Machine shops that turn steel hubs still deburr them by hand at a double-ended grinder. The work is dusty, tiring and uneven. They need a six-axis robot arm with an air gripper that picks up a hub, leads its rim along the wheel, turns it and puts it down.

We build special machinery and sell through dealers, who install the arms and service them on site with hand tools. Dealers will also fit their own grippers, so the arm must carry more than our hub. The hub weighs 1.2 kg, has a 104 mm rim, and is held by a boss 32 mm across and 24 mm long. It must stay gripped if the air fails. Abrasive dust settles on everything near the wheels.

We have turning, milling, grinding, sheet-metal and welding shops. Outside firms supply castings of all kinds, forgings, extrusions, gears, mouldings, rubber, heat treatment and coating.

| Need | Target or limit |
|---|---|
| Volume | 1,500 a year |
| Payload, gripper included | 20 kg, centred up to 100 mm ahead of the tool face and 50 mm off its axis |
| Reach, first axis to wrist centre | at least 1,500 mm |
| Travel | axis 1 ±150°, axis 4 ±180°, axis 5 ±120°, axis 6 ±360° |
| Speed | axes 1 to 3 150°/s; 4 and 5 300°/s; 6 400°/s, also while 5 moves |
| Repeatability | ±0.1 mm |
| Push at the hub's rim | 50 N |
| Mass with gripper | at most 250 kg |
| Tool face | ISO 9409-1-50-4-M6 |
| Plinth | four M16 on 330 x 250 mm |
| Supply | our 200 V servo cabinet, size 24B connector; 6 bar air, 6 mm hose |
| Dust | IP54 |
| Safety | arm holds its load without power; end stops on axes 1 to 3 survive or absorb a full-speed overrun at full reach |
| Cost to build, without cabinet | €15,000 |

# The design

**1. What 20 kg at full stretch asks**

The links are 770 mm from shoulder to elbow, a 250 mm offset at the elbow, and 740 mm to the wrist centre. With the shoulder 150 mm ahead of axis 1, the reach is 150 + 770 + √(250² + 740²) = 1,701 mm. The spare 200 mm keeps the elbow bent at the 1,500 mm limit, because a straight arm can't correct outward.

The payload's centre then lies 1.75 m from axis 2. I estimate the links at 24, 24, 16 and 3 kg, centred at 0.39, 0.87, 1.31 and 1.6 m. Together that is 0.89 kN m at axis 2, and by the same sum 0.33 kN m at axis 3.

**2. Elbow drive: on the elbow or down at the shoulder**

A push rod from the shoulder would take about 12 kg of motor and reducer off the elbow, which is 90 N m or a tenth of axis 2's load. It would also add a rod and two joints in the dust, and limit how far the elbow folds. The drive stays on the elbow.

Axes 1 to 3 use bought cycloidal reducers with main bearings built in. At an efficiency of 0.8:

| Axis | Motor | Ratio | Gives | Holding load |
|---|---|---|---|---|
| 1 | 6 N m | 145 | 0.70 kN m | none |
| 2 | 9 N m | 141 | 1.0 kN m | 0.89 kN m |
| 3 | 4 N m | 126 | 0.40 kN m | 0.33 kN m |

**3. One arm beside the turret**

A forked lower arm needs a second bearing and a second machined side. A single arm bolts straight to the reducers' output faces and leaves its outer side free for the cables.

It is a cored A356 casting, about 118 x 65 mm with 10 mm walls. As a plain box its section modulus is 91 cm³, so the reducer's 2.5 kN m peak gives about 27 MPa. Nine M12 screws hold it at the shoulder: 9 x 55 kN x 0.15 x 54 mm = 4.0 kN m by friction. A steel ring under their heads spreads the load on the aluminium.

The base is cast iron and the turret ductile iron. They move little or lie close to axis 1, the mass limit allows it, and iron serves the cost aim.

**4. Getting cables and air past a rolling forearm**

A motor and reducer in line with axis 4 would block its centre, and the cables would have to wrap round the outside, next to the wheel. Axis 4 is therefore a hollow steel spindle. Its motor lies crosswise below and drives through three spur gears and a 34:1 hypoid pair, 68:1 in all. Cables and two hoses twist inside an acetal tube with a 30 mm bore.

The motors for axes 5 and 6 sit inside the forearm. Behind the elbow they would need two more concentric shafts through that same bore.

**5. A wrist that gets close to the wheel**

A fork would put a second arm outside the 86 mm swinging body, just where the wheel is. One side arm, 60 mm thick, carries everything and leaves the other side open.

Each wrist motor drives a 20:38 spur pair and then a hypoid pair. Axis 5 has 32:1, 60.8 in all. Axis 6 has 23:2 and a 15:30 bevel pair, 43.7 in all. Hypoid pairs run in our own housings and bearings, so we don't buy three more complete reducers; this serves the cost aim. All three wrist motors are the same size. At an efficiency of 0.6 they give 53, 47 and 34 N m.

The payload sits √(200² + 50²) = 206 mm from the bend axis, which is 40 N m. The swinging body adds about 1 N m. With the 50 mm lying along the bend axis the payload gives 39 N m, but holding axis 6 against it loads axis 5's gears with 5 N m more, 45 N m in all. Axis 4 carries payload, swinging body and the lopsided forearm, about 44 N m in all. Both are rated at 46 N m.

Bending axis 5 also turns axis 6's gears. At 300 and 400°/s together, motor 6 runs at 1,092 + 2,913 = 4,005 rpm, under its 4,100 rpm limit.

**6. Turning the hub without winding up hoses**

Axis 6 turns more than once each way, so the air passes through a rotary union whose stem is pressed into the hollow tool flange, up to a shoulder, and turns with it. The stem ends 1 mm behind the face's centring recess. If it reached into our adapter, it would stand 14 mm out of the face, and every dealer's gripper would need a bore and two flats for it. Two M5 extensions, 20 mm long, carry the air on through the adapter. A bought three-jaw gripper has a spring that keeps its grip, and the valve grips when it is off.

Each jaw presses with 600 N. At a friction of 0.15 the boss resists 3 x 600 x 0.15 x 16 mm = 4.3 N m. The wheel's 50 N at 52 mm asks for 2.6 N m. Each finger is 18 x 11 mm at its root and sees about 98 MPa there (600 N on 59 mm), which its 42CrMo4 bears easily.

**7. Stops, brakes and dust**

Every motor has a brake. At axis 2 it holds 20 N m x 141 = 2.8 kN m. The closest is axis 5, with 0.8 N m x 60.8 = 49 N m against 45.

The stops are 22 mm steel pins in 55 mm sockets, made to bend and be renewed. They are pressed into blind holes and need a puller thread, not in the model yet, before hand tools can draw them. An axis 1 overrun carries about 600 J. The pin's plastic moment is 22³/6 x 750 MPa = 1.33 kN m, so it bends about 26°. A urethane bumper catches the lower arm at the rear end of its travel.

Connector plate, battery box and forearm hatches have rubber gaskets. A grommet closes the cable pipe on axis 1. Axis 5's seal runs on a hardened, ground sleeve; those on the cable pipe, axis 4's spindle and the tool flange run on tracks that must still be specified hardened.

**Making it**

- Sand casting: base, turret, lower arm, elbow, forearm, wrist housing, swinging body. At 1,500 a year, die-casting tools for the five aluminium ones would not pay, and sand cores form the closed hollows. The shapes need draft, 3 mm of stock on most machined faces, and cores held firmly.
- Investment casting: fingers and stop dog, with only their seats and holes machined.
- Injection moulding: the ABS cable hood.
- Turning: spindle, tool flange, bearing holder, sleeves and pins. The steel shafts' seal tracks and bearing seats are ground.
- Hobbing, hardening and grinding: spur gears in 16MnCr5.
- Milling from plate: gear case, motor plate, wrist cover.
- Laser cutting, with folding where needed: covers, brackets, clamp rings, shims.
- Steel-rule die: gaskets.
- Bought: motors, reducers, hypoid and bevel gears, bearings, seals, valve, union, gripper, connector.

**Cables**

Motor wires, encoder pairs and air enter at the rear of the base, rise through a 62 mm pipe on axis 1, and hang in loops past the shoulder and elbow. The wrist has its own harness behind three plugs, so a dealer can renew the part that twists most.

**Assembly and service**

1. Fit the axis 1 reducer into the turret, lower it over the cable pipe, and bolt it from inside the base.
2. Add the axis 2 reducer, both motors and the lower arm.
3. Build the elbow on the bench. Shims set bearing preload, and a ground spacer sets gear backlash. Bolt it on.
4. Screw the forearm to the spindle through its open front.
5. Build the wrist on the bench, with the union's stem pressed into the tool flange; slide its motors into the forearm, and bolt it.
6. Add the union's body, air extensions, adapter and gripper; lay the harnesses; close the covers.
7. Fill with grease and set the encoders by the zero marks.

Each gear room has a grease nipple and an outlet.

**Check against the brief**

- Volume: processes chosen for 1,500 a year; capacity to be tested.
- Payload: holding torque not shown, as on estimated masses axes 2, 4 and 5 have only 12, 5 and 2% in hand; weigh the links and measure gear losses, and fit stronger motors if they fall short; life of gears and bearings under it to be tested.
- Reach: met, 1,701 mm.
- Travel: met, ±170°, ±200°, ±140° and ±450°.
- Speed: met, 165, 165, 175, 350, 340 and 520°/s singly; axes 5 and 6 together meet the target but not both of their own maxima.
- Repeatability: to be tested. The bevel pair's 0.04 mm of play alone lets the hub's rim move 0.07 mm. The three hypoid pairs are drawn with 0.1 mm of play along their pinions, which on axis 5 is 0.1 x 2π / (32 x 5) x 100 = 0.4 mm at the tool face; their shims and spacer must be set to far less play.
- Push: met by calculation; grip on oily hubs to be tested.
- Mass: met, 225 kg, of which the gripper's 3 kg is an estimate.
- Tool face: met, with a 63 mm rim, 31.5 mm recess, four M6 and a 6 mm dowel hole on a 50 mm circle; the air union's stem ends behind the centring recess, and the two air extensions unscrew for a dealer's own gripper.
- Plinth and supply: met, with 18 mm holes on 330 x 250 mm, 200 V motors, a 24B socket and a 6 mm air fitting.
- Dust: to be tested. The base is open below and relies on a flat, closed plinth. The buyer has yet to confirm one; otherwise the base needs a sealed floor.
- Holding without power or air: brakes sufficient by calculation, but axis 5's has only 8% in hand; test it at full payload and fit a stronger brake if it slips; grip after air loss to be tested.
- End stops: missed in part. The forward pin of axis 2 and the pin of axis 3 are for slow overtravel, not a full-speed overrun at full reach. Such an overrun could hurt someone, so before release both must give way to stops that absorb it, sized for the moving masses and the arm's fall; they need more room and may cost some travel at those ends. The model still has both of these pins. Axis 1's 600 J leaves out its rotor and the motor's push, and the rear bumper must take about 0.6 kJ in 19 mm; both are to be worked out, enlarged if need be, and tested.
- Cost: not costed; to be added up against €15,000 before release. Iron base and turret, sand castings, open hypoid pairs and one wrist motor size serve it.

design.py (build123d, millimetres) builds the pieces and their assembly, and ends with product, the parts list, where each made piece names the folder of its shop programs. Part 1 of 4:

FILE: design.py
"""Six-axis deburring robot arm, 20 kg class, with a hollow wrist and a three-jaw air gripper."""

import math
from bisect import bisect
from collections import defaultdict, namedtuple
from functools import cache
from itertools import accumulate

from build123d import *


# ---------------------------------------------------------------- axes and pose
J2_X, J2_Z, LOWER, OFFSET, FORE, HAND = 150, 525, 770, 250, 740, 100
SWING, LEAN, DIP, BEND = -35, 40, 55, 38  # J1 from +x, lower arm from upright, forearm below the horizon, wrist
TURRET = Rot(0, 0, SWING)
ARM = TURRET * Pos(J2_X, 0, J2_Z) * Rot(0, LEAN - 90, 0)
ELBOW = ARM * Pos(LOWER, 0, 0) * Rot(0, 90 - LEAN + DIP, 0)
FOREARM = ELBOW * Pos(0, 0, OFFSET)
WRIST = FOREARM * Pos(FORE, 0, 0) * Rot(0, BEND, 0)
TOOL = WRIST * Pos(HAND, 0, 0) * Rot(0, 90, 0)

# ---------------------------------------------------------------- shop practice
STOCK, DRAFT, LEAD = 3, 1.2, 0.5  # machining stock, draft, lead-in chamfer
PLAY, WIDE_PLAY = 0.04, 0.1  # clearance of a pilot up to 100 across, and over
EDGE_BREAK = 0.3  # edges that a hand meets are chamfered, tumbled, brushed or, where cast, fettled, and drawn square
PIN_PRESS = 0.02  # a diamond pin's p6 shank over its H7 hole
SLOT_ROOM = 1  # a dowel's room toward each end of its slot
TIGHT = 0.02  # interference of a bearing seat; half of it up to 30 across
NIP, SHIM_T = 0.1, 0.5  # a clamped ring stands proud of its seat; middle size of the shims, which are chosen on assembly
GASKET_T, GASKET_GAP = 1.5, 1.3  # the rubber gaskets of the electrical rooms, free and as screwed down
# Screws and locknuts are set with thread locker, which also seals through holes; the flat joints of gear rooms are bedded in liquid sealant
PITCH = {3: 0.5, 4: 0.7, 5: 0.8, 6: 1, 8: 1.25, 10: 1.5, 12: 1.75, 16: 2}
CLEAR = {3: 3.4, 4: 4.5, 5: 5.5, 6: 6.6, 8: 9, 10: 11, 12: 13.5, 16: 18}
HEAD = {3: 5.5, 4: 7, 5: 8.5, 6: 10, 8: 13, 10: 16, 12: 18, 16: 24}
HEX_KEY = {3: 2.5, 4: 3, 5: 4, 6: 5, 8: 6, 10: 8, 12: 10, 16: 14}
END_WASHER, SEAT_WASHER_T, EARTH_WASHER_T = {4: 2.5, 5: 3, 6: 3}, 2, 0.6

# ---------------------------------------------------------------- base
BASE_L, BASE_W, BASE_H, BASE_WALL, BASE_DECK = 294, 300, 280, 11, 258
FOOT_L, FOOT_H, ANCHOR_X, ANCHOR_Y = 372, 26, 165, 125
BASE_TOP, J1_FACE = 286, 282  # machined pad and the reducer's seat in it
PANEL_X, PANEL_Z, PANEL_W, PANEL_H, PANEL_T = -148, 142, 220, 200, 5
STOP_R, STOP_ANGLE = 155, 16  # J1 stop on the base
STOP_D, STOP_DEPTH, STOP_HEIGHT = 22, 55, 33  # the stop pins stand in deep sockets and are met from the side; a crash bends one, and it is renewed

# ---------------------------------------------------------------- turret
DECK, SKIRT, DISC_R, SHOULDER_R = 410, 318, 142, 107
J1_MOTOR_ANGLE, J1_MOTOR_FACE, J2_MOTOR_FACE = 115, 415, 33
HOOD_H, HOOD_WALL = 152, 3
J2_STOP_SEAT = DECK - 12  # the forward stop stands on a ledge, under the arm's way at its rear end
BUMPER_AT, BUMPER_D, BUMPER_H, BUMPER_STUD = (-13, -123), 50, 42, 13  # rear stop of J2: the arm's flank meets it at -91 degrees and can squeeze it by 19

# ---------------------------------------------------------------- lower arm
ARM_FACE, CARRIER_FACE, ARM_PARTING, ARM_WALL = -97, -101, -126, 10
POST_TOP, COVER_T, CAP_SEAT = -203, 3, -157
POSTS = [(x, z) for x in (260, 660) for z in (-31, 31)]

# ---------------------------------------------------------------- elbow
ELBOW_R, J3_MOTOR_FACE, NECK_NEAR, NECK_FAR, BULGE = 89, 15, -48, 30, -88
ROLL_REAR, ROLL_FRONT, CASE_FACE, CASE_T = 112, 225, 76, 38
CABLE_EYE, VALVE_PAD = (195, 100), 92
J4_PINION = (165, OFFSET - 28)  # hypoid pinion under the roll axis

# ---------------------------------------------------------------- forearm and wrist
FOREARM_REAR, PLATE_X, WRIST_X = 228, 418, 430
SIDE_IN, SIDE_OUT, SIDE_MID, FAR_SIDE, FOREARM_H, WRIST_R = -46, -106, -72, 50, 65, 63
SHAFT_Y, SHAFT_Z, PINION_SEAT = -81, 22, 682  # pinion shafts in the side arm, and the shoulder of their bearings
LID_FACE, HUB_FACE, BARREL_R, BARREL_BACK, BARREL_FRONT = -102, -51, 43, -3, 80

# ---------------------------------------------------------------- gearing: module, driving teeth, driven teeth
Mesh = namedtuple("Mesh", "module pinion wheel")
J1_MESH, J2_MESH, J3_MESH = Mesh(2, 24, 95), Mesh(1, 18, 63), Mesh(1, 16, 50)
J4_MESH, WRIST_MESH, BEVEL_MESH = Mesh(1, 24, 48), Mesh(1, 20, 38), Mesh(2, 15, 30)
J1_STAGE, RING_PINS, IDLER_TEETH, BACKLASH = 36.75, 40, 49, 0.06
# high-ratio hypoid sets: ring teeth; the left-hand pinion's starts, lead, diameter and depth; the ring's toothed face; the pinion's head along its shaft
Hypoid = namedtuple("Hypoid", "teeth starts lead head depth inner outer start end")
J4_SET, J5_SET, J6_SET = Hypoid(34, 1, 6, 19, 3, 78, 103, -52, -26), Hypoid(32, 1, 5, 19, 3, 78, 101, 258, 278), Hypoid(23, 2, 10, 13, 2.2, 52, 67, 280, 297)
PAIR_BORE, PAIR_D, PAIR_W = 15, 35, 22  # each hypoid pinion runs in a matched pair of 7202B bearings

# ---------------------------------------------------------------- bought drives
Motor = namedtuple("Motor", "frame length flange cap_d cap_h pilot circle screw shaft reach key end_screw socket")
LARGE_MOTOR = Motor(130, 168, 14, 160, 36, 110, 145, 8, 24, 32, 8, 6, 28)
MEDIUM_MOTOR = Motor(100, 152, 12, 120, 30, 95, 115, 6, 19, 28, 6, 5, 22)
SMALL_MOTOR = Motor(55, 128, 7, 52, 20, 30, 63, 4, 9, 30, 3, 4, 18)  # ordered with a small pilot and a long shaft
SHAFT_COLLAR = 4
Reducer = namedtuple("Reducer", "out_d case_d flange_d length flange_from flange_to case_circle case_screw out_circle out_count out_screw bore drain")  # drain: radius and angle of the grease hole in the output face
J1_REDUCER = Reducer(176, 210, 250, 70, 30, 52, 232, 10, 140, 8, 12, 72, (76, 67.5))
J2_REDUCER = Reducer(138, 160, 189, 66, 22, 42, 175, 8, 108, 9, 12, 30, (33, -90))
J3_REDUCER = Reducer(116, 134, 159, 54, 20, 36, 147, 6, 86, 9, 10, 24, (25, 180))
CASE_SCREWS, GREASE_WAY, DRAIN_RING = 12, 5, 7


# ================================================================ planes, patterns and outlines
def near(y, x=0, z=0):
    """A face that looks toward -y; its points are (x, z)."""
    return Plane((x, y, z), (1, 0, 0), (0, -1, 0))


def far(y, x=0, z=0):
    """A face that looks toward +y; its points are (x, -z)."""
    return Plane((x, y, z), (1, 0, 0), (0, 1, 0))


def front(x, y=0, z=0):
    """A face that looks toward +x; its points are (y, z)."""
    return Plane((x, y, z), (0, 1, 0), (1, 0, 0))


def rear(x, y=0, z=0):
    """A face that looks toward -x; its points are (y, -z)."""
    return Plane((x, y, z), (0, 1, 0), (-1, 0, 0))


def up(z, x=0, y=0):
    return Plane((x, y, z), (1, 0, 0), (0, 0, 1))


def down(z, x=0, y=0):
    return Plane((x, y, z), (1, 0, 0), (0, 0, -1))


def flank_of(shaft):
    """The +x side of a shaft that lies along z; its points are (z, -y)."""
    return Plane((shaft / 2, 0, 0), (0, 0, 1), (1, 0, 0))


def flipped(points):
    """The same points as seen from the opposite face."""
    return [(p[0], -p[1], *p[2:]) for p in points]


def polar(r, angle, about=(0, 0)):
    return about[0] + r * math.cos(math.radians(angle)), about[1] + r * math.sin(math.radians(angle))


def bolt_circle(d, count, start=0, about=(0, 0)):
    return [polar(d / 2, start + 360 * k / count, about) for k in range(count)]


def grid(us, vs):
    return [(u, v) for u in us for v in vs]


def oblong(u0, u1, v0, v1, r):
    return [(u0, v0, r), (u1, v0, r), (u1, v1, r), (u0, v1, r)]


def centres(mesh):
    return mesh.module * (mesh.pinion + mesh.wheel) / 2


def disc(d, at=(0, 0)):
    return Face(Wire.make_circle(d / 2, Plane((*at, 0))))


def outline(corners):
    """A face through corners (u, v) or (u, v, radius)."""
    if isinstance(corners, Face):
        return corners
    if sum(a[0] * b[1] - a[1] * b[0] for a, b in zip(corners, corners[1:] + corners[:1])) < 0:
        corners = corners[::-1]
    points, turns = [Vector(*c[:2]) for c in corners], []
    for k, (p, corner) in enumerate(zip(points, corners)):
        a, b = (points[k - 1] - p).normalized(), (points[(k + 1) % len(points)] - p).normalized()
        r, half = corner[2] if len(corner) > 2 else 0, math.radians(a.get_angle(b)) / 2
        turns.append((p + a * r / math.tan(half), p + (a + b).normalized() * (r / math.sin(half) - r), p + b * r / math.tan(half)) if r else (p,))
    edges = []
    for turn, following in zip(turns, turns[1:] + turns[:1]):
        if len(turn) > 1:
            edges.append(Edge.make_three_point_arc(*turn))
        if (following[0] - turn[-1]).length > 1e-6:
            edges.append(Edge.make_line(turn[-1], following[0]))
    return Face(Wire(edges))


def belt(a, ra, b, rb):
    """The face that a belt round two circles encloses."""
    way, open_ = math.degrees(math.atan2(b[1] - a[1], b[0] - a[0])), math.degrees(math.acos((ra - rb) / math.dist(a, b)))
    first, second = [polar(ra, way + t, a) for t in (open_, 180, -open_)], [polar(rb, way + t, b) for t in (-open_, 0, open_)]
    return Face(Wire([Edge.make_three_point_arc(*first), Edge.make_line(first[2], second[0]), Edge.make_three_point_arc(*second), Edge.make_line(second[2], first[0])]))


def prism(plane, shape, height):
    return Solid.extrude(plane * outline(shape), plane.z_dir * height)


def slab(plane, shape, height, edge=0, draft=DRAFT):
    """A drafted prism that rises from a parting plane, its top edge rounded."""
    solid = Solid.extrude_taper(outline(shape), (0, 0, height), draft)
    if edge:
        solid = solid.fillet(edge, solid.faces().sort_by(Axis.Z)[-1].edges())
    return plane * solid


def spun(plane, points):
    """A body of revolution about the plane's normal, through (radius, height) or (radius, height, corner radius)."""
    return plane * Solid.revolve(Plane.XZ * outline(points), 360, Axis.Z)


def drafted_ends(plane, start, end):
    """Trims the stock on a casting's two end faces to a degree of draft; the plane's y is the pull."""
    fall = 400 * math.tan(math.radians(1.05))
    return prism(plane.offset(-400), [(start, 0), (start + fall, -400), (end - fall, -400), (end, 0), (end - fall, 400), (start + fall, 400)], 800)


def blended(main, other, radius):
    """Two cast bodies as one, with a fillet where they meet."""
    whole = main.fuse(other)
    seams = [e for e in whole.edges() if all(b.shells()[0].distance_to(e @ 0.5) < 1e-3 for b in (main, other)) and all(old.distance_to(e @ 0.5) > 1e-3 for b in (main, other) for old in b.edges())]
    return whole.fillet(radius, seams)


# ================================================================ lofted links
def cross_section(x, y0, y1, z0, z1, n, mid, slope):
    """The outline across X at x: y0 to y1 wide at height mid, z0 to z1 high. n: 2 an ellipse, 3 full, 6 nearly square; (above, below) if they differ. Both halves lean in from mid by slope, the draft."""
    y, half, edges = (y0 + y1) / 2, (y1 - y0) / 2, []
    for high, power in zip((z1 - mid, z0 - mid), n if isinstance(n, tuple) else (n, n)):
        lean = min(slope * abs(high), 0.6 * half)
        turns = [k * math.pi / 400 for k in range(401)]
        rise = [abs(math.sin(t)) ** (2 / power) if 0 < k < 400 else 0 for k, t in enumerate(turns)]
        fine = [Vector(x, y + (half - lean * r) * math.copysign(abs(math.cos(t)) ** (2 / power), math.cos(t)), mid + high * r) for t, r in zip(turns, rise)]
        run = [0, *accumulate((b - a).length for a, b in zip(fine, fine[1:]))]
        spots = [(bisect(run, s := run[-1] * k / 12) - 1, s) for k in range(1, 12)]
        points = [fine[0], *(fine[i] + (fine[i + 1] - fine[i]) * ((s - run[i]) / (run[i + 1] - run[i])) for i, s in spots), fine[-1]]
        ways = [Vector(0, -lean, way * high).normalized() * (run[-1] / 12) for way in (1, -1)]
        edges.append(Edge.make_spline(points, ways, parameters=list(range(13)), scale=False))
    return Wire(edges)


def rounded(s, depth, how):
    """Rows that close the end s over depth: a "dome", a barrel about "y" or "z" (which narrows at its tip, for draft), or "flat" with an edge of that radius."""
    x, y0, y1, z0, z1, n, mid = s
    y, out = (y0 + y1) / 2, []
    for f in (0.12, 0.2, 0.3, 0.4, 0.5, 0.6, 0.7, 0.8, 0.87, 0.93, 0.97, 0.99, 1):
        fy, fz = {"dome": (f, f), "y": (1, f), "z": (f, 1 - (1 - f) ** 4 * 1.3), "flat": (1, 1)}[how]
        edge = abs(depth) * (1 - f) * (how == "flat")
        out.append((x + depth * (1 - math.sqrt(1 - f * f)), y + (y0 - y) * fy + edge, y + (y1 - y) * fy - edge, mid + (z0 - mid) * fz + edge, mid + (z1 - mid) * fz - edge, n, mid))
    return out


def even(rows):
    """Rows at even steps, on curves that pass through the given ones and never overshoot them: a loft through uneven sections bulges."""
    flat = [(*r[:5], *(r[5] if isinstance(r[5], tuple) else (r[5], r[5])), r[6]) for r in rows]
    steps = [math.hypot(b[0] - a[0], max(abs(v - u) for u, v in zip(a[1:5], b[1:5]))) for a, b in zip(flat, flat[1:])]
    rates = [[(v - u) / h for u, v in zip(a, b)] for a, b, h in zip(flat, flat[1:], steps)]
    slopes = [rates[0], *([2 * p * q / (p + q) if p * q > 0 else 0 for p, q in zip(a, b)] for a, b in zip(rates, rates[1:])), rates[-1]]
    out, count = [], min(max(round(sum(steps) / 15), 20), 40)
    for i in range(count):
        s, k = i * sum(steps) / (count - 1), 0
        while k < len(steps) - 1 and s > steps[k]:
            s, k = s - steps[k], k + 1
        t, h = s / steps[k], steps[k]
        r = [(1 + 2 * t) * (1 - t) ** 2 * a + t * (1 - t) ** 2 * h * p + t * t * (3 - 2 * t) * b + t * t * (t - 1) * h * q for a, b, p, q in zip(flat[k], flat[k + 1], slopes[k], slopes[k + 1])]
        out.append((*r[:5], (r[5], r[6]), r[7]))
    return out


def laid(rows, wall, start, end, past):
    rows = [(*r[:5], r[5] if len(r) > 5 else 2.5, r[6] if len(r) > 6 else (r[3] + r[4]) / 2) for r in rows]
    if wall:
        slope = lambda k, i: (rows[min(k + 1, len(rows) - 1)][i] - rows[max(k - 1, 0)][i]) / (rows[min(k + 1, len(rows) - 1)][0] - rows[max(k - 1, 0)][0])
        rows = [(r[0], *(r[i] + wall * math.hypot(1, slope(k, i)) * (1 if i % 2 else -1) for i in range(1, 5)), *r[5:]) for k, r in enumerate(rows)]
    for way, how in ((1, start), (-1, end)):
        first, rest = (rows[0], rows[1:]) if way > 0 else (rows[-1], rows[-2::-1])
        first = (first[0] + way * (wall if how else -past * bool(wall)), *first[1:])
        rows = ((rounded(first, way * max(how[0] - wall, 1), how[1]) if how else [first]) + rest)[::way]
    return even(rows)


def lofted(rows, wall=0.0, start=None, end=None, past=1.0, draft=1.5):
    """A smooth link along X through rows (x, half height, far side, near side, fullness, widest line). start, end: (depth, how) closes that end. With wall: the room inside."""
    rows = laid([(x, -half, half, -y_far, -y_near, n, -y_mid) for x, half, y_far, y_near, n, y_mid in rows], wall, start, end, past)
    around = [(rows[max(k - 1, 0)], rows[min(k + 1, len(rows) - 1)]) for k in range(len(rows))]
    steep = [min(math.hypot(1, max(abs(b[1] - a[1]), abs(b[2] - a[2])) / (b[0] - a[0])), 4) for a, b in around]
    return Solid.make_loft([Plane.XZ * cross_section(*r, math.tan(math.radians(draft)) * s) for r, s in zip(rows, steep)])


# ================================================================ machined features
# A piece's machining is a dict of side: (plane, features); depths run from that plane into the piece.
CENTRE = ((0, 0),)
Bore = namedtuple("Bore", "d depth at top fit island led", defaults=(CENTRE, 0, False, 0, False))  # fit: H7, chamfered at top unless it is led by a slightly wider bore; island: a spigot left in its middle
Pocket = namedtuple("Pocket", "shape depth")
Drill = namedtuple("Drill", "d depth at top sink", defaults=(CENTRE, 0, 0))
Tap = namedtuple("Tap", "d depth at top", defaults=(CENTRE, 0))
Ream = namedtuple("Ream", "d depth at top", defaults=(CENTRE, 0))
HEADROOM, POINT = 18, math.tan(math.radians(20))  # cleared above each face; cone of a 140 degree drill


def zero_mark(inner, outer, angle, depth, about=(0, 0)):
    """A radial groove; with an axis at zero, those of its two links stand in line and the encoder is set by them"""
    return Pocket(Pos(*about) * Rot(0, 0, angle) * outline(oblong(inner, outer, -1.5, 1.5, 1.5)), depth)


def hole_and_slot(d, depth, dowels):
    """The seats of two dowels that are fast in the mating piece. The slot points at the hole: it sets the angle and leaves their distance free"""
    hole, slot = dowels
    aim, half = math.degrees(math.atan2(hole[1] - slot[1], hole[0] - slot[0])), d / 2 + SLOT_ROOM
    return [Ream(d, depth, [hole]), Pocket(Pos(*slot) * Rot(0, 0, aim) * outline(oblong(-half, half, -d / 2, d / 2, d / 2)), depth)]


def stop_socket(at, top):
    return Bore(STOP_D, top + STOP_DEPTH, [at], top, True)


def pilot_hole(f):
    """Diameter and full depth of the hole that is drilled for a feature."""
    if isinstance(f, Tap):
        return round(f.d - PITCH[f.d] + 0.01, 1), f.depth + 2 * PITCH[f.d]
    return (f.d - 0.2, f.depth + 1) if isinstance(f, Ream) else (f.d, f.depth)


def cutter(f):
    """Half the section of what a round feature takes away."""
    r = f.d / 2
    if isinstance(f, Bore) and f.island:
        inner = f.island / 2
        return [(inner - LEAD, HEADROOM), (r, HEADROOM), (r, -f.depth), (inner, -f.depth), (inner, -f.top - LEAD), (inner - LEAD, -f.top)]
    if isinstance(f, Bore):
        mouth = [(r + LEAD, HEADROOM), (r + LEAD, -f.top), (r, -f.top - LEAD)] if f.fit and not f.led else [(r, HEADROOM)]
        return [(0, HEADROOM), *mouth, (r, -f.depth), (0, -f.depth)]
    (d, depth), top = pilot_hole(f), STOCK - f.top
    if isinstance(f, Drill):
        wall = [(f.sink / 2, top), (f.sink / 2, -f.top), (r, r - f.sink / 2 - f.top)] if f.sink else [(r, top)]
    else:
        wall = [(r, top), (r, -f.top - f.depth), (d / 2, -f.top - f.depth)]
    return [(0, top), *wall, (d / 2, -f.top - depth), (0, -f.top - depth - POINT * d / 2)]


def machine(sides):
    """Cuts the features from the part that is being built."""
    for plane, features in sides.values():
        for f in features:
            if isinstance(f, Pocket):
                add(prism(plane.offset(-f.depth), f.shape, f.depth + HEADROOM), mode=Mode.SUBTRACT)
            else:
                add([plane * spun(up(0, *p), cutter(f)) for p in f.at], mode=Mode.SUBTRACT)


def tapped(sides):
    """The threads of a bought unit, from its features."""
    return [{"male": False, "d": f.d, "pitch": PITCH[f.d], "from": list(plane.from_local_coords((*p, -f.top))), "to": list(plane.from_local_coords((*p, -f.top - f.depth)))}
            for plane, features in sides.values() for f in features if isinstance(f, Tap) for p in f.at]


def thread(male, d, start, end, pitch=None):
    return [{"male": male, "d": d, "pitch": pitch or PITCH[d], "from": [0, 0, start], "to": [0, 0, end]}]


# ================================================================ turned, toothed and folded shapes
Turned = namedtuple("Turned", "start outside inside edge", defaults=(LEAD,))  # steps of (diameter, where it ends along z); inside, a diameter of 0 is solid
Gear = namedtuple("Gear", "blank module teeth start end key")  # key: width, and where the keyway ends
Sheet = namedtuple("Sheet", "thickness shape cutouts bends", defaults=((), ()))  # bends: (y of the line, angle), inner radius of one thickness
K_FACTOR = 0.38


def contours(piece):
    """Outer and inner line of a turned piece as (radius, z), every outside corner chamfered."""
    def steps(rows):
        return [p for (d, end), begin in zip(rows, [piece.start, *(z for _, z in rows)]) for p in ((d / 2, begin), (d / 2, end))]

    outer, inner = steps(piece.outside), steps(piece.inside)
    loop, broken = outer + inner[::-1], []
    for before, p, after in zip(loop[-1:] + loop, loop, loop[1:] + loop[:1]):
        convex = (p[0] - before[0]) * (after[1] - p[1]) - (p[1] - before[1]) * (after[0] - p[0]) > 0
        c = min(piece.edge, 0.4 * math.dist(p, before), 0.4 * math.dist(p, after))
        broken.append([tuple(a + (b - a) * c / math.dist(p, q) for a, b in zip(p, q)) for q in (before, after)] if convex and p[0] else [p])
    return sum(broken[:len(outer)], []), sum(broken[len(outer):], [])[::-1]


def half_section(piece):
    outer, inner = contours(piece)
    return Plane.XZ * outline(outer + inner[::-1])


def sleeve(outer, inner, start, end):
    return spun(up(0), oblong(inner / 2, outer / 2, start, end, 0))


def flank(module, teeth):
    """(radius, half the tooth's angle) from root to just past the tip of a 20 degree involute."""
    pitch = module * teeth / 2
    base, root, tip = pitch * math.cos(math.radians(20)), pitch - 1.25 * module, pitch + 1.1 * module

    def unrolled(r):
        return math.tan(math.acos(base / r)) - math.acos(base / r)

    low = max(base, root)
    points = [(r, math.degrees((math.pi * module / 2 - BACKLASH) / (2 * pitch) + unrolled(pitch) - unrolled(r))) for r in (low, (low + tip) / 2, tip)]
    return [(root, points[0][1])] * (root < base) + points


def toothed(side, teeth):
    """The outline of a wheel with a tooth on +x, from one flank."""
    edges = []
    for k in range(teeth):
        at = 360 * k / teeth
        rising, falling = [polar(r, at - a) for r, a in side], [polar(r, at + a) for r, a in side]
        for line in (rising, falling):
            curve = Edge.make_three_point_arc(*line[-3:]) if len(line) < 5 else Edge.make_spline([Vector(p) for p in line[1:]])
            edges += [curve] + [Edge.make_line(*line[:2])] * (len(line) > 3)
        edges += [Edge.make_line(rising[-1], falling[-1]), Edge.make_line(falling[0], polar(side[0][0], at + 360 / teeth - side[0][1]))]
    return Wire(edges)


def keyway_top(bore, width):
    """DIN 6885 keyway, from the axis."""
    return bore / 2 + 0.4 * width + 0.2


def keyway(bore, width, start, end):
    return prism(up(start), oblong(0, keyway_top(bore, width), -width / 2, width / 2, 0), end - start)


def fitted_key(shaft, width, start, end):
    """The key that comes in a bought shaft."""
    return prism(up(start), oblong(shaft / 2 - 1, shaft / 2 + 0.4 * width, 0.01 - width / 2, width / 2 - 0.01, 0), end - start)


def keyseat(shaft, width, start, end):
    """The side and the pocket for a DIN 6885 key on +x of a shaft."""
    return flank_of(shaft), [Pocket(oblong(start, end, -width / 2, width / 2, width / 2), 0.6 * width)]


def spur_gear(gear, sides=None):
    with BuildPart() as part:
        revolve(half_section(gear.blank))
        gaps = Face(Wire.make_circle(gear.module * (gear.teeth / 2 + 2)), [toothed(flank(gear.module, gear.teeth), gear.teeth)])
        extrude(up(gear.start) * gaps, gear.end - gear.start, dir=(0, 0, 1), mode=Mode.SUBTRACT)
        if gear.key:
            add(keyway(gear.blank.inside[0][0], gear.key[0], gear.blank.start, gear.key[1]), mode=Mode.SUBTRACT)
        machine(sides or {})
    return part.part


def turned_piece(piece, sides=None):
    with BuildPart() as part:
        revolve(half_section(piece))
        machine(sides or {})
    return part.part


def cast_piece(skin, rooms, sides):
    with BuildPart() as part:
        add(skin)
        add(rooms, mode=Mode.SUBTRACT)
        machine(sides)
    return part.part


def sheet_piece(sheet, sides=None):
    """The flat, lying on z = 0, folded along its bend lines."""
    t = sheet.thickness
    with BuildPart() as flat:
        add(prism(up(0), sheet.shape, t))
        if sheet.cutouts:
            add([prism(up(0), c, t) for c in sheet.cutouts], mode=Mode.SUBTRACT)
        machine(sides or {})
    with BuildPart() as part:
        add(flat.part)
        for y, angle in sheet.bends:
            way, allowance = math.copysign(1, y), math.radians(abs(angle)) * t * (1 + K_FACTOR)
            begin = y - way * allowance / 2
            hinge = Axis((0, begin, 2 * t if angle > 0 else -t), (math.copysign(1, way * angle), 0, 0))
            leg = flat.part.split(Plane((0, begin + way * allowance, 0), z_dir=(0, way, 0)))
            split(bisect_by=Plane((0, begin, 0), z_dir=(0, -way, 0)))
            revolve([f for f in part.faces().filter_by(Axis.Y) if abs(f.center().Y - begin) < 1e-4], hinge, abs(angle))
            add(leg.translate((0, -way * allowance, 0)).rotate(hinge, abs(angle)))
    return part.part


# ================================================================ outer shapes of the castings, with their machining stock
J1_MOTOR_AT = polar(centres(J1_MESH), J1_MOTOR_ANGLE)
J1_BUFFER_AT, J2_BUFFER_AT, J3_BUFFER_AT = polar(STOP_R, STOP_ANGLE), (86, -126), (92, 68)  # met just past the range, before any link: both ends of J1 and J3, the forward end of J2
HOOD = [(38, 40, 18), (-122, 40, 18), (-122, -48, 18), (-50, -87, 18), (38, -87, 18)]
NECK = [(0, -70, 20), (110, -28, 80), (218, 52, 40), (266, 84, 22), (262, 126, 20), (212, 146, 25), (212, 215, 8), (153, 215, 8), (153, 116, 4), (70, 116, 25), (0, 40, 10)]
CHAMBER = [(50, 10, 20), (122, 2, 34), (168, 52, 40), (158, 113, 26), (62, 113, 34)]
ARM_ROWS = [(-82, 82, -99, -160, 6), (30, 81, -99, -160, 6), (120, 72, -99, -162, 5.5), (230, 62, -99, -164, 5), (420, 59, -99, -164, 5),
            (600, 60, -99, -164, 5), (700, 70, -99, -162, 5.5), (755, 76, -99, -160, 6), (846, 76, -99, -160, 6)]
ROLL_ROWS = [(ROLL_REAR - 4, 70, 74, -72, 3.4, 0), (130, 74, 78, -77, 3.8, 0), (165, 75, 78, -78, 3.8, 0), (200, 72, 76, -75, 3.2, 0), (ROLL_FRONT + 4, 67, 66, -66, 2.3, 0)]
JOINT_SECTION = (FOREARM_H, FAR_SIDE, SIDE_OUT, 4, SIDE_MID)
FOREARM_ROWS = [(FOREARM_REAR - STOCK, 62, 62, -62, 2, 0), (238, 62, 61, -68, 2.2, -8), (262, 64, 56, -91, 3.2, -44), (288, 65, 51, -105, 3.9, -69), (320, *JOINT_SECTION), (PLATE_X + STOCK, *JOINT_SECTION)]
WRIST_ROWS = [(WRIST_X - STOCK, *JOINT_SECTION), (450, *JOINT_SECTION), (520, 63, 34, SIDE_OUT, 4, SIDE_MID), (610, 60, -18, SIDE_OUT, 3.6, SIDE_MID), (680, 56, -38, SIDE_OUT, 3.4, SIDE_MID), (FORE - 8, 55, -40, SIDE_OUT + 2, 3.4, SIDE_MID)]


@cache
def base_skin():
    bottom, rise = up(-STOCK), BASE_TOP + 2 * STOCK
    box = slab(bottom, oblong(-BASE_L / 2, BASE_L / 2, -BASE_W / 2, BASE_W / 2, 30), BASE_H + STOCK, 12)
    foot = slab(bottom, oblong(-FOOT_L / 2, FOOT_L / 2, 2 - BASE_W / 2, BASE_W / 2 - 2, 20), FOOT_H + 2 + STOCK, 4)
    rib = slab(bottom, moved(oblong(-60, 27, -38, 38, 16), J1_BUFFER_AT), rise - STOCK - 1)
    with BuildPart() as skin:
        add(blended(blended(box, rib, 4), foot, 5))
        add(slab(bottom, oblong(PANEL_X - 8, 0, -PANEL_W / 2 - 7, PANEL_W / 2 + 7, 9), PANEL_Z + PANEL_H / 2 + 6))
        add(slab(up(BASE_DECK), disc(200), rise - STOCK - BASE_DECK))
    return skin.part


@cache
def turret_skin():
    rear_x, front_x, top = J2_X - SHOULDER_R - 3, J2_X + SHOULDER_R + 3, J2_Z + SHOULDER_R
    with BuildPart() as shoulder:
        add(prism(near(50), belt((J2_X, DECK - 20), SHOULDER_R + 3, (J2_X, J2_Z), SHOULDER_R), 150))
        add(slab(up(DECK), oblong(0, 300, -93, 40, 0), top + 5 - DECK), mode=Mode.INTERSECT)
        fillet([e for e in shoulder.edges() if (e @ 0.5).Z > DECK + 1 and abs((e % 0.5).Y) < 0.5], 8)
    with BuildPart() as skin:
        add(blended(slab(down(DECK), disc(2 * DISC_R), DECK - SKIRT, 5), slab(down(DECK, *J1_MOTOR_AT), disc(84), 68, 12), 6))
        add(shoulder.part)
        chin = [(DECK, front_x - 0.5, 0, 8), (385, 238, 2, 20), (355, 190, 5, 26), (326, 122, 9, 26)]
        add(Solid.make_loft([(up(z) * outline(oblong(rear_x + inset, x, inset - 93, 40 - inset, r))).outer_wire() for z, x, inset, r in chin]))
        add(slab(down(DECK), oblong(-38, 107, 70, 148, 16), 80, 8))
        pad = oblong(-68, 68, -68, 68, 20)
        add(slab(down(DECK, *J1_MOTOR_AT), pad, 20, 6))
        add(slab(up(DECK, *J1_MOTOR_AT), oblong(-66, 66, -66, 66, 18), J1_MOTOR_FACE + STOCK - DECK))
    return skin.part


@cache
def arm_skin():
    beam = lofted([(*row, ARM_PARTING) for row in ARM_ROWS], start=(82, "z"), end=(76, "z"))
    for p in POSTS:
        beam = blended(beam, slab(near(-158, *p), disc(20), -158 - POST_TOP + 2, draft=3), 4)
    with BuildPart() as skin:
        add(beam)
        add([slab(far(ARM_PARTING + 4, x), disc(d), ARM_FACE + STOCK - ARM_PARTING - 4, draft=3) for x, d in ((0, 154), (LOWER, 134))])
    return skin.part


@cache
def elbow_skin():
    drum = spun(near(0), [(0, 90), (ELBOW_R - 2, 90, 4), (ELBOW_R, 0), (ELBOW_R - 1, -J3_MOTOR_FACE - STOCK, 8), (0, -J3_MOTOR_FACE - STOCK)])
    neck = slab(near(0), NECK, -NECK_NEAR, 6).fuse(slab(far(0), flipped(NECK), NECK_FAR, 6))
    head = Pos(0, 0, OFFSET + 4) * (lofted(ROLL_ROWS) & drafted_ends(up(0), ROLL_REAR - STOCK, ROLL_FRONT + STOCK))
    with BuildPart() as skin:
        add(blended(blended(neck, head, 8), drum.fuse(slab(near(-10), CHAMBER, -10 - BULGE, 14)), 4))
        pad = oblong(-22, 58, 40, VALVE_PAD + STOCK, 6)
        add([slab(near(0), pad, 56, 3), slab(far(0), flipped(pad), 12, 3)])
        add(slab(far(30, *J4_PINION), disc(78), CASE_FACE + STOCK - 30))
    return skin.part


@cache
def forearm_skin():
    return lofted(FOREARM_ROWS)


@cache
def wrist_skin():
    scoop = [(466, 70), (474, SIDE_IN, 26), (FORE + 80, SIDE_IN), (FORE + 80, 70)]
    with BuildPart() as skin:
        add(lofted(WRIST_ROWS))
        add(spun(near(0, FORE), [(0, -SIDE_IN - 2), (WRIST_R - 1, -SIDE_IN - 2, 6), (WRIST_R, -SIDE_MID), (WRIST_R - 1, STOCK - LID_FACE), (0, STOCK - LID_FACE)]))
        add(prism(up(-100), scoop, 200), mode=Mode.SUBTRACT)
    return skin.part


@cache
def tilting_skin():
    with BuildPart() as skin:
        add(spun(front(0), [(0, BARREL_BACK - 4), (BARREL_R, BARREL_BACK - 1, 7), (BARREL_R, BARREL_FRONT + STOCK), (0, BARREL_FRONT + STOCK)]))
        add(spun(near(0), [(0, 14), (19, 16, 4), (33, 36, 4), (33, 2 - HUB_FACE), (0, 4 - HUB_FACE)]))
    return skin.part


# ================================================================ base
def case_holes(r):
    return bolt_circle(r.case_circle, CASE_SCREWS, 15)


def output_holes(r):
    return bolt_circle(r.out_circle, r.out_count)


def output_dowel(r):
    return [(-r.out_circle / 2, 0)]


def drain_hole(r):
    return [polar(*r.drain)]


def drain_seat(r, top, depth, about=(0, 0)):
    """The O-ring's recess and the way on, in the face that a reducer's carrier bears on."""
    hole = [polar(*r.drain, about)]
    return [Bore(DRAIN_RING + 4, top + 1.5, hole, top), Drill(GREASE_WAY, depth, hole, top)]


def motor_holes(m, about=(0, 0)):
    return bolt_circle(m.circle, 4, 45, about)


ANCHORS = grid((-ANCHOR_X, ANCHOR_X), (-ANCHOR_Y, ANCHOR_Y))
LOCATING_HOLES = grid((-172, 172), (-95, 95))
PANEL = rear(PANEL_X, 0, PANEL_Z)
PANEL_SCREWS, PANEL_WINDOW = grid((-102, 102), (-88, 0, 88)) + grid([0], (-92, 92)), oblong(-94, 94, -84, 84, 10)
COLLAR_ROOM = 0.2  # the cable pipe's collar is captive under the J1 carrier and stays below its seat, so the carrier bears on the base alone
PIPE = Turned(J1_FACE - 5, [(90 - PLAY, J1_FACE - COLLAR_ROOM), (72 - WIDE_PLAY, J1_FACE + 4), (69, J1_FACE + 6.8), (72 - WIDE_PLAY, J1_FACE + 10), (70, DECK - 16)], [(62, DECK - 16)])
PIPE_TOP, GROMMET_HOLE = DECK + 36, 40
PIPE_CAP = Turned(DECK - 14, [(74 + 4 * TIGHT, DECK - 4), (50, PIPE_TOP)], [(62, DECK - 10), (GROMMET_HOLE, PIPE_TOP)])  # with its grommet it shuts the base against grit
STOP_PIN = Turned(-STOP_DEPTH, [(STOP_D + 2 * TIGHT, STOP_HEIGHT)], [(0, STOP_HEIGHT)])
BASE_EARTH_AT = (-170, -20)
BASE_SIDES = {
    "underside": (down(0), [Pocket(oblong(-200, 200, -165, 165, 33), 0), Drill(CLEAR[16], FOOT_H + 3, ANCHORS), Ream(8, FOOT_H + 3, LOCATING_HOLES),
                            Drill(CLEAR[6], 14, flipped([BASE_EARTH_AT])), Tap(5, FOOT_H - 9, flipped([BASE_EARTH_AT]), 14)]),
    "screw seats": (down(BASE_H / 2), [Bore(24, BASE_DECK + 2 - BASE_H / 2, output_holes(J1_REDUCER))]),
    "top": (up(BASE_TOP), [Bore(210, 0), Bore(36, STOCK, [J1_BUFFER_AT]), Bore(J1_REDUCER.out_d, BASE_TOP - J1_FACE, fit=True),
                           Bore(90, BASE_TOP - PIPE.start, top=BASE_TOP - J1_FACE, fit=True),
                           Drill(CLEAR[12], 24, output_holes(J1_REDUCER), BASE_TOP - J1_FACE), *drain_seat(J1_REDUCER, BASE_TOP - J1_FACE, 14),
                           stop_socket(J1_BUFFER_AT, STOCK), zero_mark(122, 150, 90, BASE_TOP - BASE_H + 2)]),
    "anchor seats": (up(BASE_H / 2), [Bore(32, BASE_H / 2 - FOOT_H, ANCHORS), Bore(24, BASE_H / 2 - FOOT_H, [BASE_EARTH_AT])]),
}
SEAT_FOOT = PANEL_H / 2 + 2
PANEL_SEAT, PANEL_SIDE = (PANEL, [Pocket(oblong(-125, 125, -110, SEAT_FOOT, 0), 0)]), (PANEL, [Tap(5, 10, PANEL_SCREWS)])
J1_OUTLET = far(BASE_W / 2 - 6, drain_hole(J1_REDUCER)[0][0], BASE_DECK + 10)  # J1's old grease leaves under the reducer, through the far wall
J1_OUTLET_SIDE = (J1_OUTLET, [Drill(8.5, 77), Tap(10, 16)])


def base_rooms():
    x, y = BASE_L / 2 - BASE_WALL, BASE_W / 2 - BASE_WALL
    return [slab(up(-STOCK), oblong(-x, x, -y, y, 26), BASE_DECK + STOCK, 16) - prism(up(-STOCK, *J1_BUFFER_AT), disc(50), BASE_H),
            spun(up(BASE_DECK), [(0, -1), (50, -1), (50, 0), (40, 0, 9), (38.5, 59), (0, 59)]), prism(PANEL.offset(10), PANEL_WINDOW, -45)]


def make_base():
    return cast_piece(base_skin(), base_rooms(), {**BASE_SIDES, "plate seat": PANEL_SEAT, "rear": PANEL_SIDE, "far wall": J1_OUTLET_SIDE})


def make_cable_pipe():
    return turned_piece(PIPE)


def make_pipe_cap():
    return turned_piece(PIPE_CAP)


def make_stop_pin():
    return turned_piece(STOP_PIN)


SOCKET_AT, INLET_AT, BATTERY_AT, BOARD_AT, EARTH_AT, STAY_AT = (-55, 20), (-70, -68), (47, -42), (45, 41), (-22, -40), (-30, 42)
SOCKET_SCREWS, BATTERY_SCREWS, BOARD_SCREWS, FOOT_SCREWS = grid((-16, 16), (-65, 65)), [(-43, 0), (43, 0)], grid((-38, 38), (-29, 29)), [(-8, 0), (8, 0)]
SOCKET_FLANGE, SOCKET_WINDOW, BATTERY_FLANGE, BATTERY_WINDOW = oblong(-22, 22, -70, 70, 4), oblong(-18, 18, -56, 56, 2), oblong(-49, 49, -42, 42, 6), oblong(-37.5, 37.5, -37.5, 37.5, 6)
EARTH_BLOCK_AT, EARTH_BLOCK_SCREWS, EARTH_WAYS, EARTH_PITCH, EARTH_BLOCK_H = (-6, -38), [(0, -37), (0, 37)], 9, 7, 20
BOARD_L, BOARD_W, BOARD_T, SPACER_H, BRACKET_T = 86, 68, 1.6, 8, 4


def moved(points, by):
    return [(p[0] + by[0], p[1] + by[1], *p[2:]) for p in points]


CONNECTOR_PLATE = Sheet(PANEL_T, oblong(-PANEL_W / 2, PANEL_W / 2, -PANEL_H / 2, PANEL_H / 2, 6),
                        [*(disc(CLEAR[5], p) for p in PANEL_SCREWS), disc(10.5, INLET_AT), moved(SOCKET_WINDOW, SOCKET_AT), moved(BATTERY_WINDOW, BATTERY_AT)])
BARE = 0.3  # spot faces that stay free of paint, under the earth lug and the board's spacers
CONNECTOR_PLATE_SIDES = {"inside": (down(0), [
    Bore(12, BARE, flipped([EARTH_AT, *moved(BOARD_SCREWS, BOARD_AT)])), Tap(3, 7, flipped(moved(BOARD_SCREWS, BOARD_AT))), Tap(5, 7, flipped([EARTH_AT])),
    Tap(4, 7, flipped(moved(SOCKET_SCREWS, SOCKET_AT) + moved(BATTERY_SCREWS, BATTERY_AT) + moved(EARTH_BLOCK_SCREWS, EARTH_BLOCK_AT) + moved([p[::-1] for p in FOOT_SCREWS], STAY_AT)))])}


def make_connector_plate():
    return sheet_piece(CONNECTOR_PLATE, CONNECTOR_PLATE_SIDES)


def gasket(shape, window, screw, holes):
    return Sheet(GASKET_T, shape, [window, *(disc(CLEAR[screw], p) for p in holes)])


PANEL_GASKET, BATTERY_GASKET = gasket(CONNECTOR_PLATE.shape, PANEL_WINDOW, 5, PANEL_SCREWS), gasket(BATTERY_FLANGE, BATTERY_WINDOW, 4, BATTERY_SCREWS)


def make_panel_gasket():
    return sheet_piece(PANEL_GASKET)


def make_battery_gasket():
    return sheet_piece(BATTERY_GASKET)


def make_encoder_board():
    with BuildPart() as part:
        with BuildSketch():
            Rectangle(BOARD_L, BOARD_W)
            with Locations(BOARD_SCREWS):
                Circle(1.6, mode=Mode.SUBTRACT)
        extrude(amount=BOARD_T)
    return part.part


def tie_bracket(bend, angle, length, slots):
    """A strip with a foot for two M4 screws and slots for a cable tie."""
    return Sheet(BRACKET_T, oblong(-16, 16, -7, length, 4), [*(disc(CLEAR[4], p) for p in FOOT_SCREWS), *slots], [(bend, angle)])


BASE_STAY = tie_bracket(15, 90, 176, [oblong(-5, 5, y - 2, y + 2, 1) for y in (149, 165)])
TIE_POST = tie_bracket(13, 70, 62, [oblong(x - 2, x + 2, 48, 58, 1) for x in (-8, 8)])
SLEEVE_BRACKET = tie_bracket(42, -60, 87, [oblong(x - 2, x + 2, y, y + 9, 1) for x, y in grid((-8, 8), (20, 71))])


# The stay lies under the valve block and clamps the wrist's loop in a grommet; the plate on the gear lid carries the three sockets of the wrist's harness
VALVE_SCREWS, LOOP_HOLE, LOOP_EYE, PLUG_ROW, PLUG_PITCH = [(-9, -21), (45, -21)], 30, (-14, 108), 38, 25
LOOP_STAY = Sheet(BRACKET_T, [(-50, -52, 4), (8, -52, 4), (8, 130, 20), (-36, 130, 20), (-36, 70, 20), (-50, 48, 20)], [*(disc(CLEAR[5], (y, -x)) for x, y in VALVE_SCREWS), disc(LOOP_HOLE, LOOP_EYE)], [(28, 90)])
PLUG_PLATE = Sheet(BRACKET_T, oblong(-39, 39, -7, 53, 4), [*(disc(CLEAR[4], p) for p in FOOT_SCREWS), *(disc(d, (k * PLUG_PITCH, PLUG_ROW)) for k, d in ((-1, 18.5), (0, 18.5), (1, 15.5)))], [(15, 90)])


def upright(sheet, x, y):
    """Where a point of the flat lies, in the middle of the sheet, once its leg is folded up square."""
    t, line = sheet.thickness, sheet.bends[0][0]
    half = math.pi / 4 * t * (1 + K_FACTOR)
    return far(line - half + 1.5 * t, x, 2 * t + y - line - half)


def make_loop_stay():
    return sheet_piece(LOOP_STAY)


def make_plug_plate():
    return sheet_piece(PLUG_PLATE)


def make_base_stay():
    return sheet_piece(BASE_STAY)


def make_tie_post():
    return sheet_piece(TIE_POST)


def make_sleeve_bracket():
    return sheet_piece(SLEEVE_BRACKET)


# ================================================================ turret
def reducer_seat(r, room, depth):
    """Flange recess, tapped circle, pilot and gear room, from the casting's open face; the reducer's flange bears on the recess's floor, at depth."""
    return [Bore(r.flange_d + 2, depth), Bore(r.case_d, depth + r.length + 4 - r.flange_to, top=depth, fit=True),
            Bore(*room), Tap(r.case_screw, round(1.3 * r.case_screw + 3), case_holes(r), depth)]


def spots(place, points):
    return [tuple((place * Pos(*p)).position)[:2] for p in points]


BRACKET_SEAT = DECK - 8  # keeps the harness under the arm's way when the rear bumper is fully squeezed
SLEEVE_BRACKET_AT = Pos(-80, -104, BRACKET_SEAT) * Rot(0, 0, 180)
HOOD_SCREWS = [(18, -97), (-131, 12)]
SIDE_BOSS, DOG_SEAT, DOG_T, DOG_FOOT, DOG_SCREWS = -145, 135, 20, 13, grid((-24, 24), (352, 392))
DOG_FACE = Plane(Rot(0, 0, STOP_ANGLE + 180) * front(DOG_SEAT).location)
J1_PORTS, J2_PORTS = [(-20, -66), (-88, 0)], [(73, 0), (0, -73)]  # grease inlet, and vent for the first filling; the outlets lie beyond the reducers
J2_RECESS = -93
TURRET_STUDS = [case_holes(J1_REDUCER)[k] for k in (1, 5, 8)]  # tap holes that go through, for the fixture
TURRET_SIDES = {
    "underside": (down(SKIRT), [*reducer_seat(J1_REDUCER, (200, 66), J1_FACE + J1_REDUCER.flange_to - SKIRT), Bore(85, 76, top=66, fit=True),
                                Bore(74, DECK - 4 - SKIRT, top=76, fit=True), Drill(8.5, 77, flipped(TURRET_STUDS), 16), zero_mark(134, 148, -90, 3)]),
    "deck": (up(J1_MOTOR_FACE), [Pocket(moved(oblong(-72, 72, -72, 72, 11), J1_MOTOR_AT), 0), Bore(LARGE_MOTOR.pilot, 5, [J1_MOTOR_AT], fit=True), Bore(58, 57, [J1_MOTOR_AT]),
                                 Tap(8, 14, motor_holes(LARGE_MOTOR, J1_MOTOR_AT)),
                                 Pocket(oblong(-125, -60, -150, -90, 11), J1_MOTOR_FACE - BRACKET_SEAT), Tap(4, 9, spots(SLEEVE_BRACKET_AT, FOOT_SCREWS), J1_MOTOR_FACE - BRACKET_SEAT), Tap(5, 10, HOOD_SCREWS, 5),
                                 Pocket(oblong(64, 130, -170, -103, 11), J1_MOTOR_FACE - J2_STOP_SEAT), stop_socket(J2_BUFFER_AT, J1_MOTOR_FACE - J2_STOP_SEAT),
                                 Tap(8, BUMPER_STUD + 3, [BUMPER_AT], 5), Drill(5, 30, J1_PORTS, 5), Tap(6, 8, J1_PORTS, 5)]),
    "arm side": (near(J2_RECESS, J2_X, J2_Z), [*reducer_seat(J2_REDUCER, (152, 76), CARRIER_FACE + J2_REDUCER.flange_to - J2_RECESS), zero_mark(97, 112, 0, 4.5)]),
    "lifting boss": (near(SIDE_BOSS), [Bore(22, 0, [(5, 378), (50, 378)]), Tap(10, 16, [(5, 378), (50, 378)])]),
    "motor side": (far(J2_MOTOR_FACE, J2_X, J2_Z), [Bore(184, 0), Bore(LARGE_MOTOR.pilot, 5, fit=True), Bore(55, 27, top=5, fit=True), Bore(44, 52),
                                                     Tap(8, 14, motor_holes(LARGE_MOTOR)), Drill(5, 34, J2_PORTS), Tap(6, 8, J2_PORTS)]),
    "dog seat": (DOG_FACE, [Pocket(oblong(-48, 48, 304, 426, 11), 0), Tap(12, 20, DOG_SCREWS)]),
}

def turret_rooms():
    return [spun(down(SKIRT), [(0, 30), (122, 30), (123, -13, 3), (101, -13, 3), (97, -63, 5), (34, -63, 3), (34, SKIRT - DECK), (0, SKIRT - DECK)])
            .fuse(slab(up(378), oblong(54, 128, -72, 20, 14), 46, 10)),
            spun(near(J2_RECESS, J2_X, J2_Z), [(0, 2), (92, 2), (92, -31, 3), (77, -31, 3), (74.5, -73), (74.5, -101, 2), (37, -101, 8), (35, -73, 3), (19, -73, 3), (19, -136), (0, -136)]),
            slab(down(398, 0, 0), oblong(156, 222, -20, 73, 16), 70, draft=-3)]


def make_turret():
    return cast_piece(turret_skin(), turret_rooms(), TURRET_SIDES)


DOG = [(-1, 408), (21, 408, 3), (21, 363, 3), (83, 352, 8), (83, 330, 8), (41, 316, 8), (41, 302, 5), (10, 302, 3), (10, 324, 3), (-1, 328)]
DOG_SIDES = {"seat": (rear(0), [Pocket(oblong(-42, 42, -418, -317, 11), 0)]), "screws": (front(DOG_FOOT), [Bore(20, 0, DOG_SCREWS), Drill(CLEAR[12], DOG_FOOT + 1, DOG_SCREWS)])}


def dog_blank():
    """The nose that meets the stop pin, on a foot whose four screws bear the force that bends it."""
    return prism(near(DOG_T / 2), DOG, DOG_T).fuse(prism(front(-1), oblong(-37, 37, 338, 406, 8), DOG_FOOT + 2))


def make_stop_dog():
    with BuildPart() as part:
        add(dog_blank())
        machine(DOG_SIDES)
    return part.part


HOOD_EDGE, EAR_T = 12, 3


def hood_outside():
    ears = [slab(up(0), belt(p, 8, (0.85 * p[0], 0.85 * p[1]), 11), EAR_T) for p in HOOD_SCREWS]
    return slab(up(0), HOOD, HOOD_H, HOOD_EDGE, 2).fuse(*ears)


def hood_room():
    return slab(up(0), Face(outline(HOOD).outer_wire().offset_2d(-HOOD_WALL)), HOOD_H - HOOD_WALL, HOOD_EDGE - HOOD_WALL, 2)


def hood_ports():
    """Arches for the arm's harness and for the two motors' cables."""
    return [prism(near(-42), [(-113, -1), (-108, 84, 22), (-55, 84, 22), (-50, -1)], 60),
            prism(near(50), [(3, -1), (10, 122, 10), (60, 122), (60, -1)], 32) & prism(front(0), [(19, -1), (26, 123), (60, 123), (60, -1)], 60)]


def make_cable_hood():
    with BuildPart() as part:
        add(hood_outside())
        add(hood_room(), mode=Mode.SUBTRACT)
        add(hood_ports(), mode=Mode.SUBTRACT)
        with Locations(HOOD_SCREWS):
            Cylinder(CLEAR[5] / 2, 2 * EAR_T, mode=Mode.SUBTRACT)
    return part.part


WHEEL_SCREWS = bolt_circle(94, 6)
CENTRE_WHEEL = Gear(Turned(0, [(194, 16)], [(80, 8), (160, 16)]), J1_MESH.module, J1_MESH.wheel, 0, 16, None)
CENTRE_WHEEL_SIDES = {"web": (up(8), [Drill(CLEAR[6], 9, WHEEL_SCREWS)])}
J1_PINION = Gear(Turned(SHAFT_COLLAR, [(40, 36), (52, 55)], [(24, 35), (CLEAR[6], 49), (18, 55)]), J1_MESH.module, J1_MESH.pinion, 36, 55, (LARGE_MOTOR.key, 30))
J2_PINION = Gear(Turned(SHAFT_COLLAR, [(40, 34), (30, 38), (15, 54), (20, 67)], [(24, 33), (CLEAR[6], 67)]), J2_MESH.module, J2_MESH.pinion, 54, 67, (LARGE_MOTOR.key, 29))
J3_PINION = Gear(Turned(SHAFT_COLLAR, [(32, 31), (24, 35), (13, 49), (18, 61)], [(19, 29), (CLEAR[5], 61)]), J3_MESH.module, J3_MESH.pinion, 49, 61, (MEDIUM_MOTOR.key, 25))


def make_centre_wheel():
    return spur_gear(CENTRE_WHEEL, CENTRE_WHEEL_SIDES)


def make_j1_pinion():
    return spur_gear(J1_PINION)


def make_j2_pinion():
    return spur_gear(J2_PINION)


def make_j3_pinion():
    return spur_gear(J3_PINION)


# ================================================================ lower arm
CORE_HOLES, HUB_FLOOR, CAP_D = (310, 460, 590), -124, 120
ARM_DRAINS = [(135, 0), (CORE_HOLES[0], 10), (CORE_HOLES[2], -10), (670, 0)]
TIES = (195, 325, 605, 684)
HUB_RING, ARM_EARTH_X, ARM_EARTH_SEAT, CLAMP_W, CLAMP_T = 32, 400, -162.5, 22, 5
HUB_OUTLETS = flipped(drain_hole(J2_REDUCER) + moved(drain_hole(J3_REDUCER), (LOWER, 0)))  # the old grease of J2 and J3 leaves through the hubs
OUTLET_SEAT, CAP_HOLE = HUB_FLOOR - 1, 14
ARM_SIDES = {
    "reducer faces": (far(ARM_FACE), [f for r, x in ((J2_REDUCER, 0), (J3_REDUCER, LOWER)) for f in (
        Bore(r.out_d + 24, 0, [(x, 0)]), Bore(r.out_d, ARM_FACE - CARRIER_FACE, [(x, 0)], fit=True), Bore(HUB_RING + 4, ARM_FACE - CARRIER_FACE + 1.5, [(x, 0)], 4),
        Drill(CLEAR[r.out_screw], 28, moved(output_holes(r), (x, 0)), 4), Ream(8, 13, moved(output_dowel(r), (x, 0)), 4),
        *drain_seat(r, ARM_FACE - CARRIER_FACE, 20, (x, 0)))] + [zero_mark(72, 86, 90, 3), zero_mark(61, 80, 0, 3, (LOWER, 0))]),
    "hubs": (near(CAP_SEAT), [Bore(CAP_D + 1, 0, [(LOWER, 0)]), Bore(J2_REDUCER.out_circle + CLAMP_W + 1, HUB_FLOOR - CAP_SEAT, top=30, island=80),
                              Bore(J3_REDUCER.out_circle + CLAMP_W + 1, HUB_FLOOR - CAP_SEAT, [(LOWER, 0)], 30, island=60), Tap(8, 15, [(LOWER, 0)]),
                              Bore(13, OUTLET_SEAT - CAP_SEAT, HUB_OUTLETS, 30), Tap(6, 8, HUB_OUTLETS, OUTLET_SEAT - CAP_SEAT)]),
    "posts": (near(POST_TOP), [Bore(26, 0, POSTS), Tap(6, 13, POSTS), Bore(32, ARM_EARTH_SEAT - POST_TOP, [(ARM_EARTH_X - 6, 0)], 36), Tap(5, 11, [(ARM_EARTH_X, 0)], ARM_EARTH_SEAT - POST_TOP)]),
}
DRAIN_SIDE = (far(ARM_FACE - 2), [Drill(8, 68, ARM_DRAINS)])


def arm_dishes():
    return [slab(far(-170, 0), disc(138), 43, 4, 3), spun(near(-127, LOWER), [(13, 0, 4), (55, 0, 4), (57, 43), (11, 43)])]


def arm_core():
    rows = [(96, 74, -99, -162, 5.5), *ARM_ROWS[3:6], (692, 69, -99, -162, 5.5)]
    room = lofted([(*row, ARM_PARTING) for row in rows], ARM_WALL, (16, "flat"), (16, "flat"))
    return room.fuse(*(slab(near(-140, x), disc(40), 55, draft=2) for x in CORE_HOLES))


def make_lower_arm():
    return cast_piece(arm_skin(), [*arm_dishes(), arm_core()], {**ARM_SIDES, "back": DRAIN_SIDE})


COVER_EDGE = [(170, 34, 6), (236, 34, 6), (246, 39, 4), (274, 39, 2), (274, 35, 1), (278, 35, 1), (278, 66, 4), (642, 66, 4), (642, 35, 1), (646, 35, 1), (646, 39, 2), (674, 39, 4), (698, 26, 6)]
CABLE_COVER = Sheet(COVER_T, COVER_EDGE + flipped(COVER_EDGE)[::-1],
                    [*(disc(CLEAR[6], p) for p in POSTS), *(oblong(x - 4, x + 4, z - 9, z + 9, 2) for x in (*TIES, 220) for z in (-15, 15))], [(43, -90), (-43, -90)])
HUB_CAP = Sheet(3, disc(CAP_D), [disc(CLEAR[8]), disc(CAP_HOLE, *flipped(drain_hole(J3_REDUCER)))])


def clamp_ring(r):
    """Spreads the preload of a reducer's output screws over the aluminium hub"""
    return Sheet(CLAMP_T, disc(r.out_circle + CLAMP_W), [*(disc(CLEAR[r.out_screw], p) for p in output_holes(r)), disc(r.out_circle - CLAMP_W - 2)])


def make_j2_clamp_ring():
    return sheet_piece(clamp_ring(J2_REDUCER))


def make_j3_clamp_ring():
    return sheet_piece(clamp_ring(J3_REDUCER))


def make_cable_cover():
    return sheet_piece(CABLE_COVER)


def make_hub_cap():
    return sheet_piece(HUB_CAP)


# ================================================================ elbow and roll axis
J4_MOTOR_Z, J3_RECESS, KEEPER_CIRCLE = 150, -90, 48
CASE_FLOOR, CASE_SPIGOT, CASE_PILOT = 12, 14, 44
TO_IDLER, TO_MOTOR = J4_MESH.module * (J4_MESH.wheel + IDLER_TEETH) / 2, centres(J4_MESH) + J4_MESH.module * IDLER_TEETH
TRAIN_ANGLE = 180 + math.degrees(math.asin((J4_PINION[1] - J4_MOTOR_Z) / TO_MOTOR))
J4_IDLER_AT, J4_MOTOR_AT = polar(TO_IDLER, TRAIN_ANGLE, J4_PINION), polar(TO_MOTOR, TRAIN_ANGLE, J4_PINION)
HOLDER_SCREWS, SPINDLE_SCREWS, SPINDLE_DOWEL = bolt_circle(120, 6), bolt_circle(64, 8, 22.5), [(-33, 0)]
GEAR_CASE_SCREWS, KEEPER_SCREWS = bolt_circle(62, 4, 45, J4_PINION), bolt_circle(KEEPER_CIRCLE, 4, 0, J4_PINION)
LID_SCREWS = [polar(42, TRAIN_ANGLE + a, about) for about, angles in ((J4_PINION, (-70, 70, 143, 217)), (J4_MOTOR_AT, (-110, -37, 37, 110))) for a in angles]
CHAMBER_PLUG, PLUG_PLATE_AT = (128, 78), Pos(153, -210) * Rot(0, 0, -90)
J3_PORTS, J4_INLET, J4_OUTLET, INLET_SINK = [(-58, 0), (58, 0)], (165, -292), (192, -212), 5  # grease: inlet and vent of J3, inlet and outlet of J4
NECK_POST, LID_BRACKETS = Pos(238, -CABLE_EYE[1]) * Rot(0, 0, 90), [Pos(x, -z) * Rot(0, 0, 90) for x, z in ((106, 152), (134, 215))]
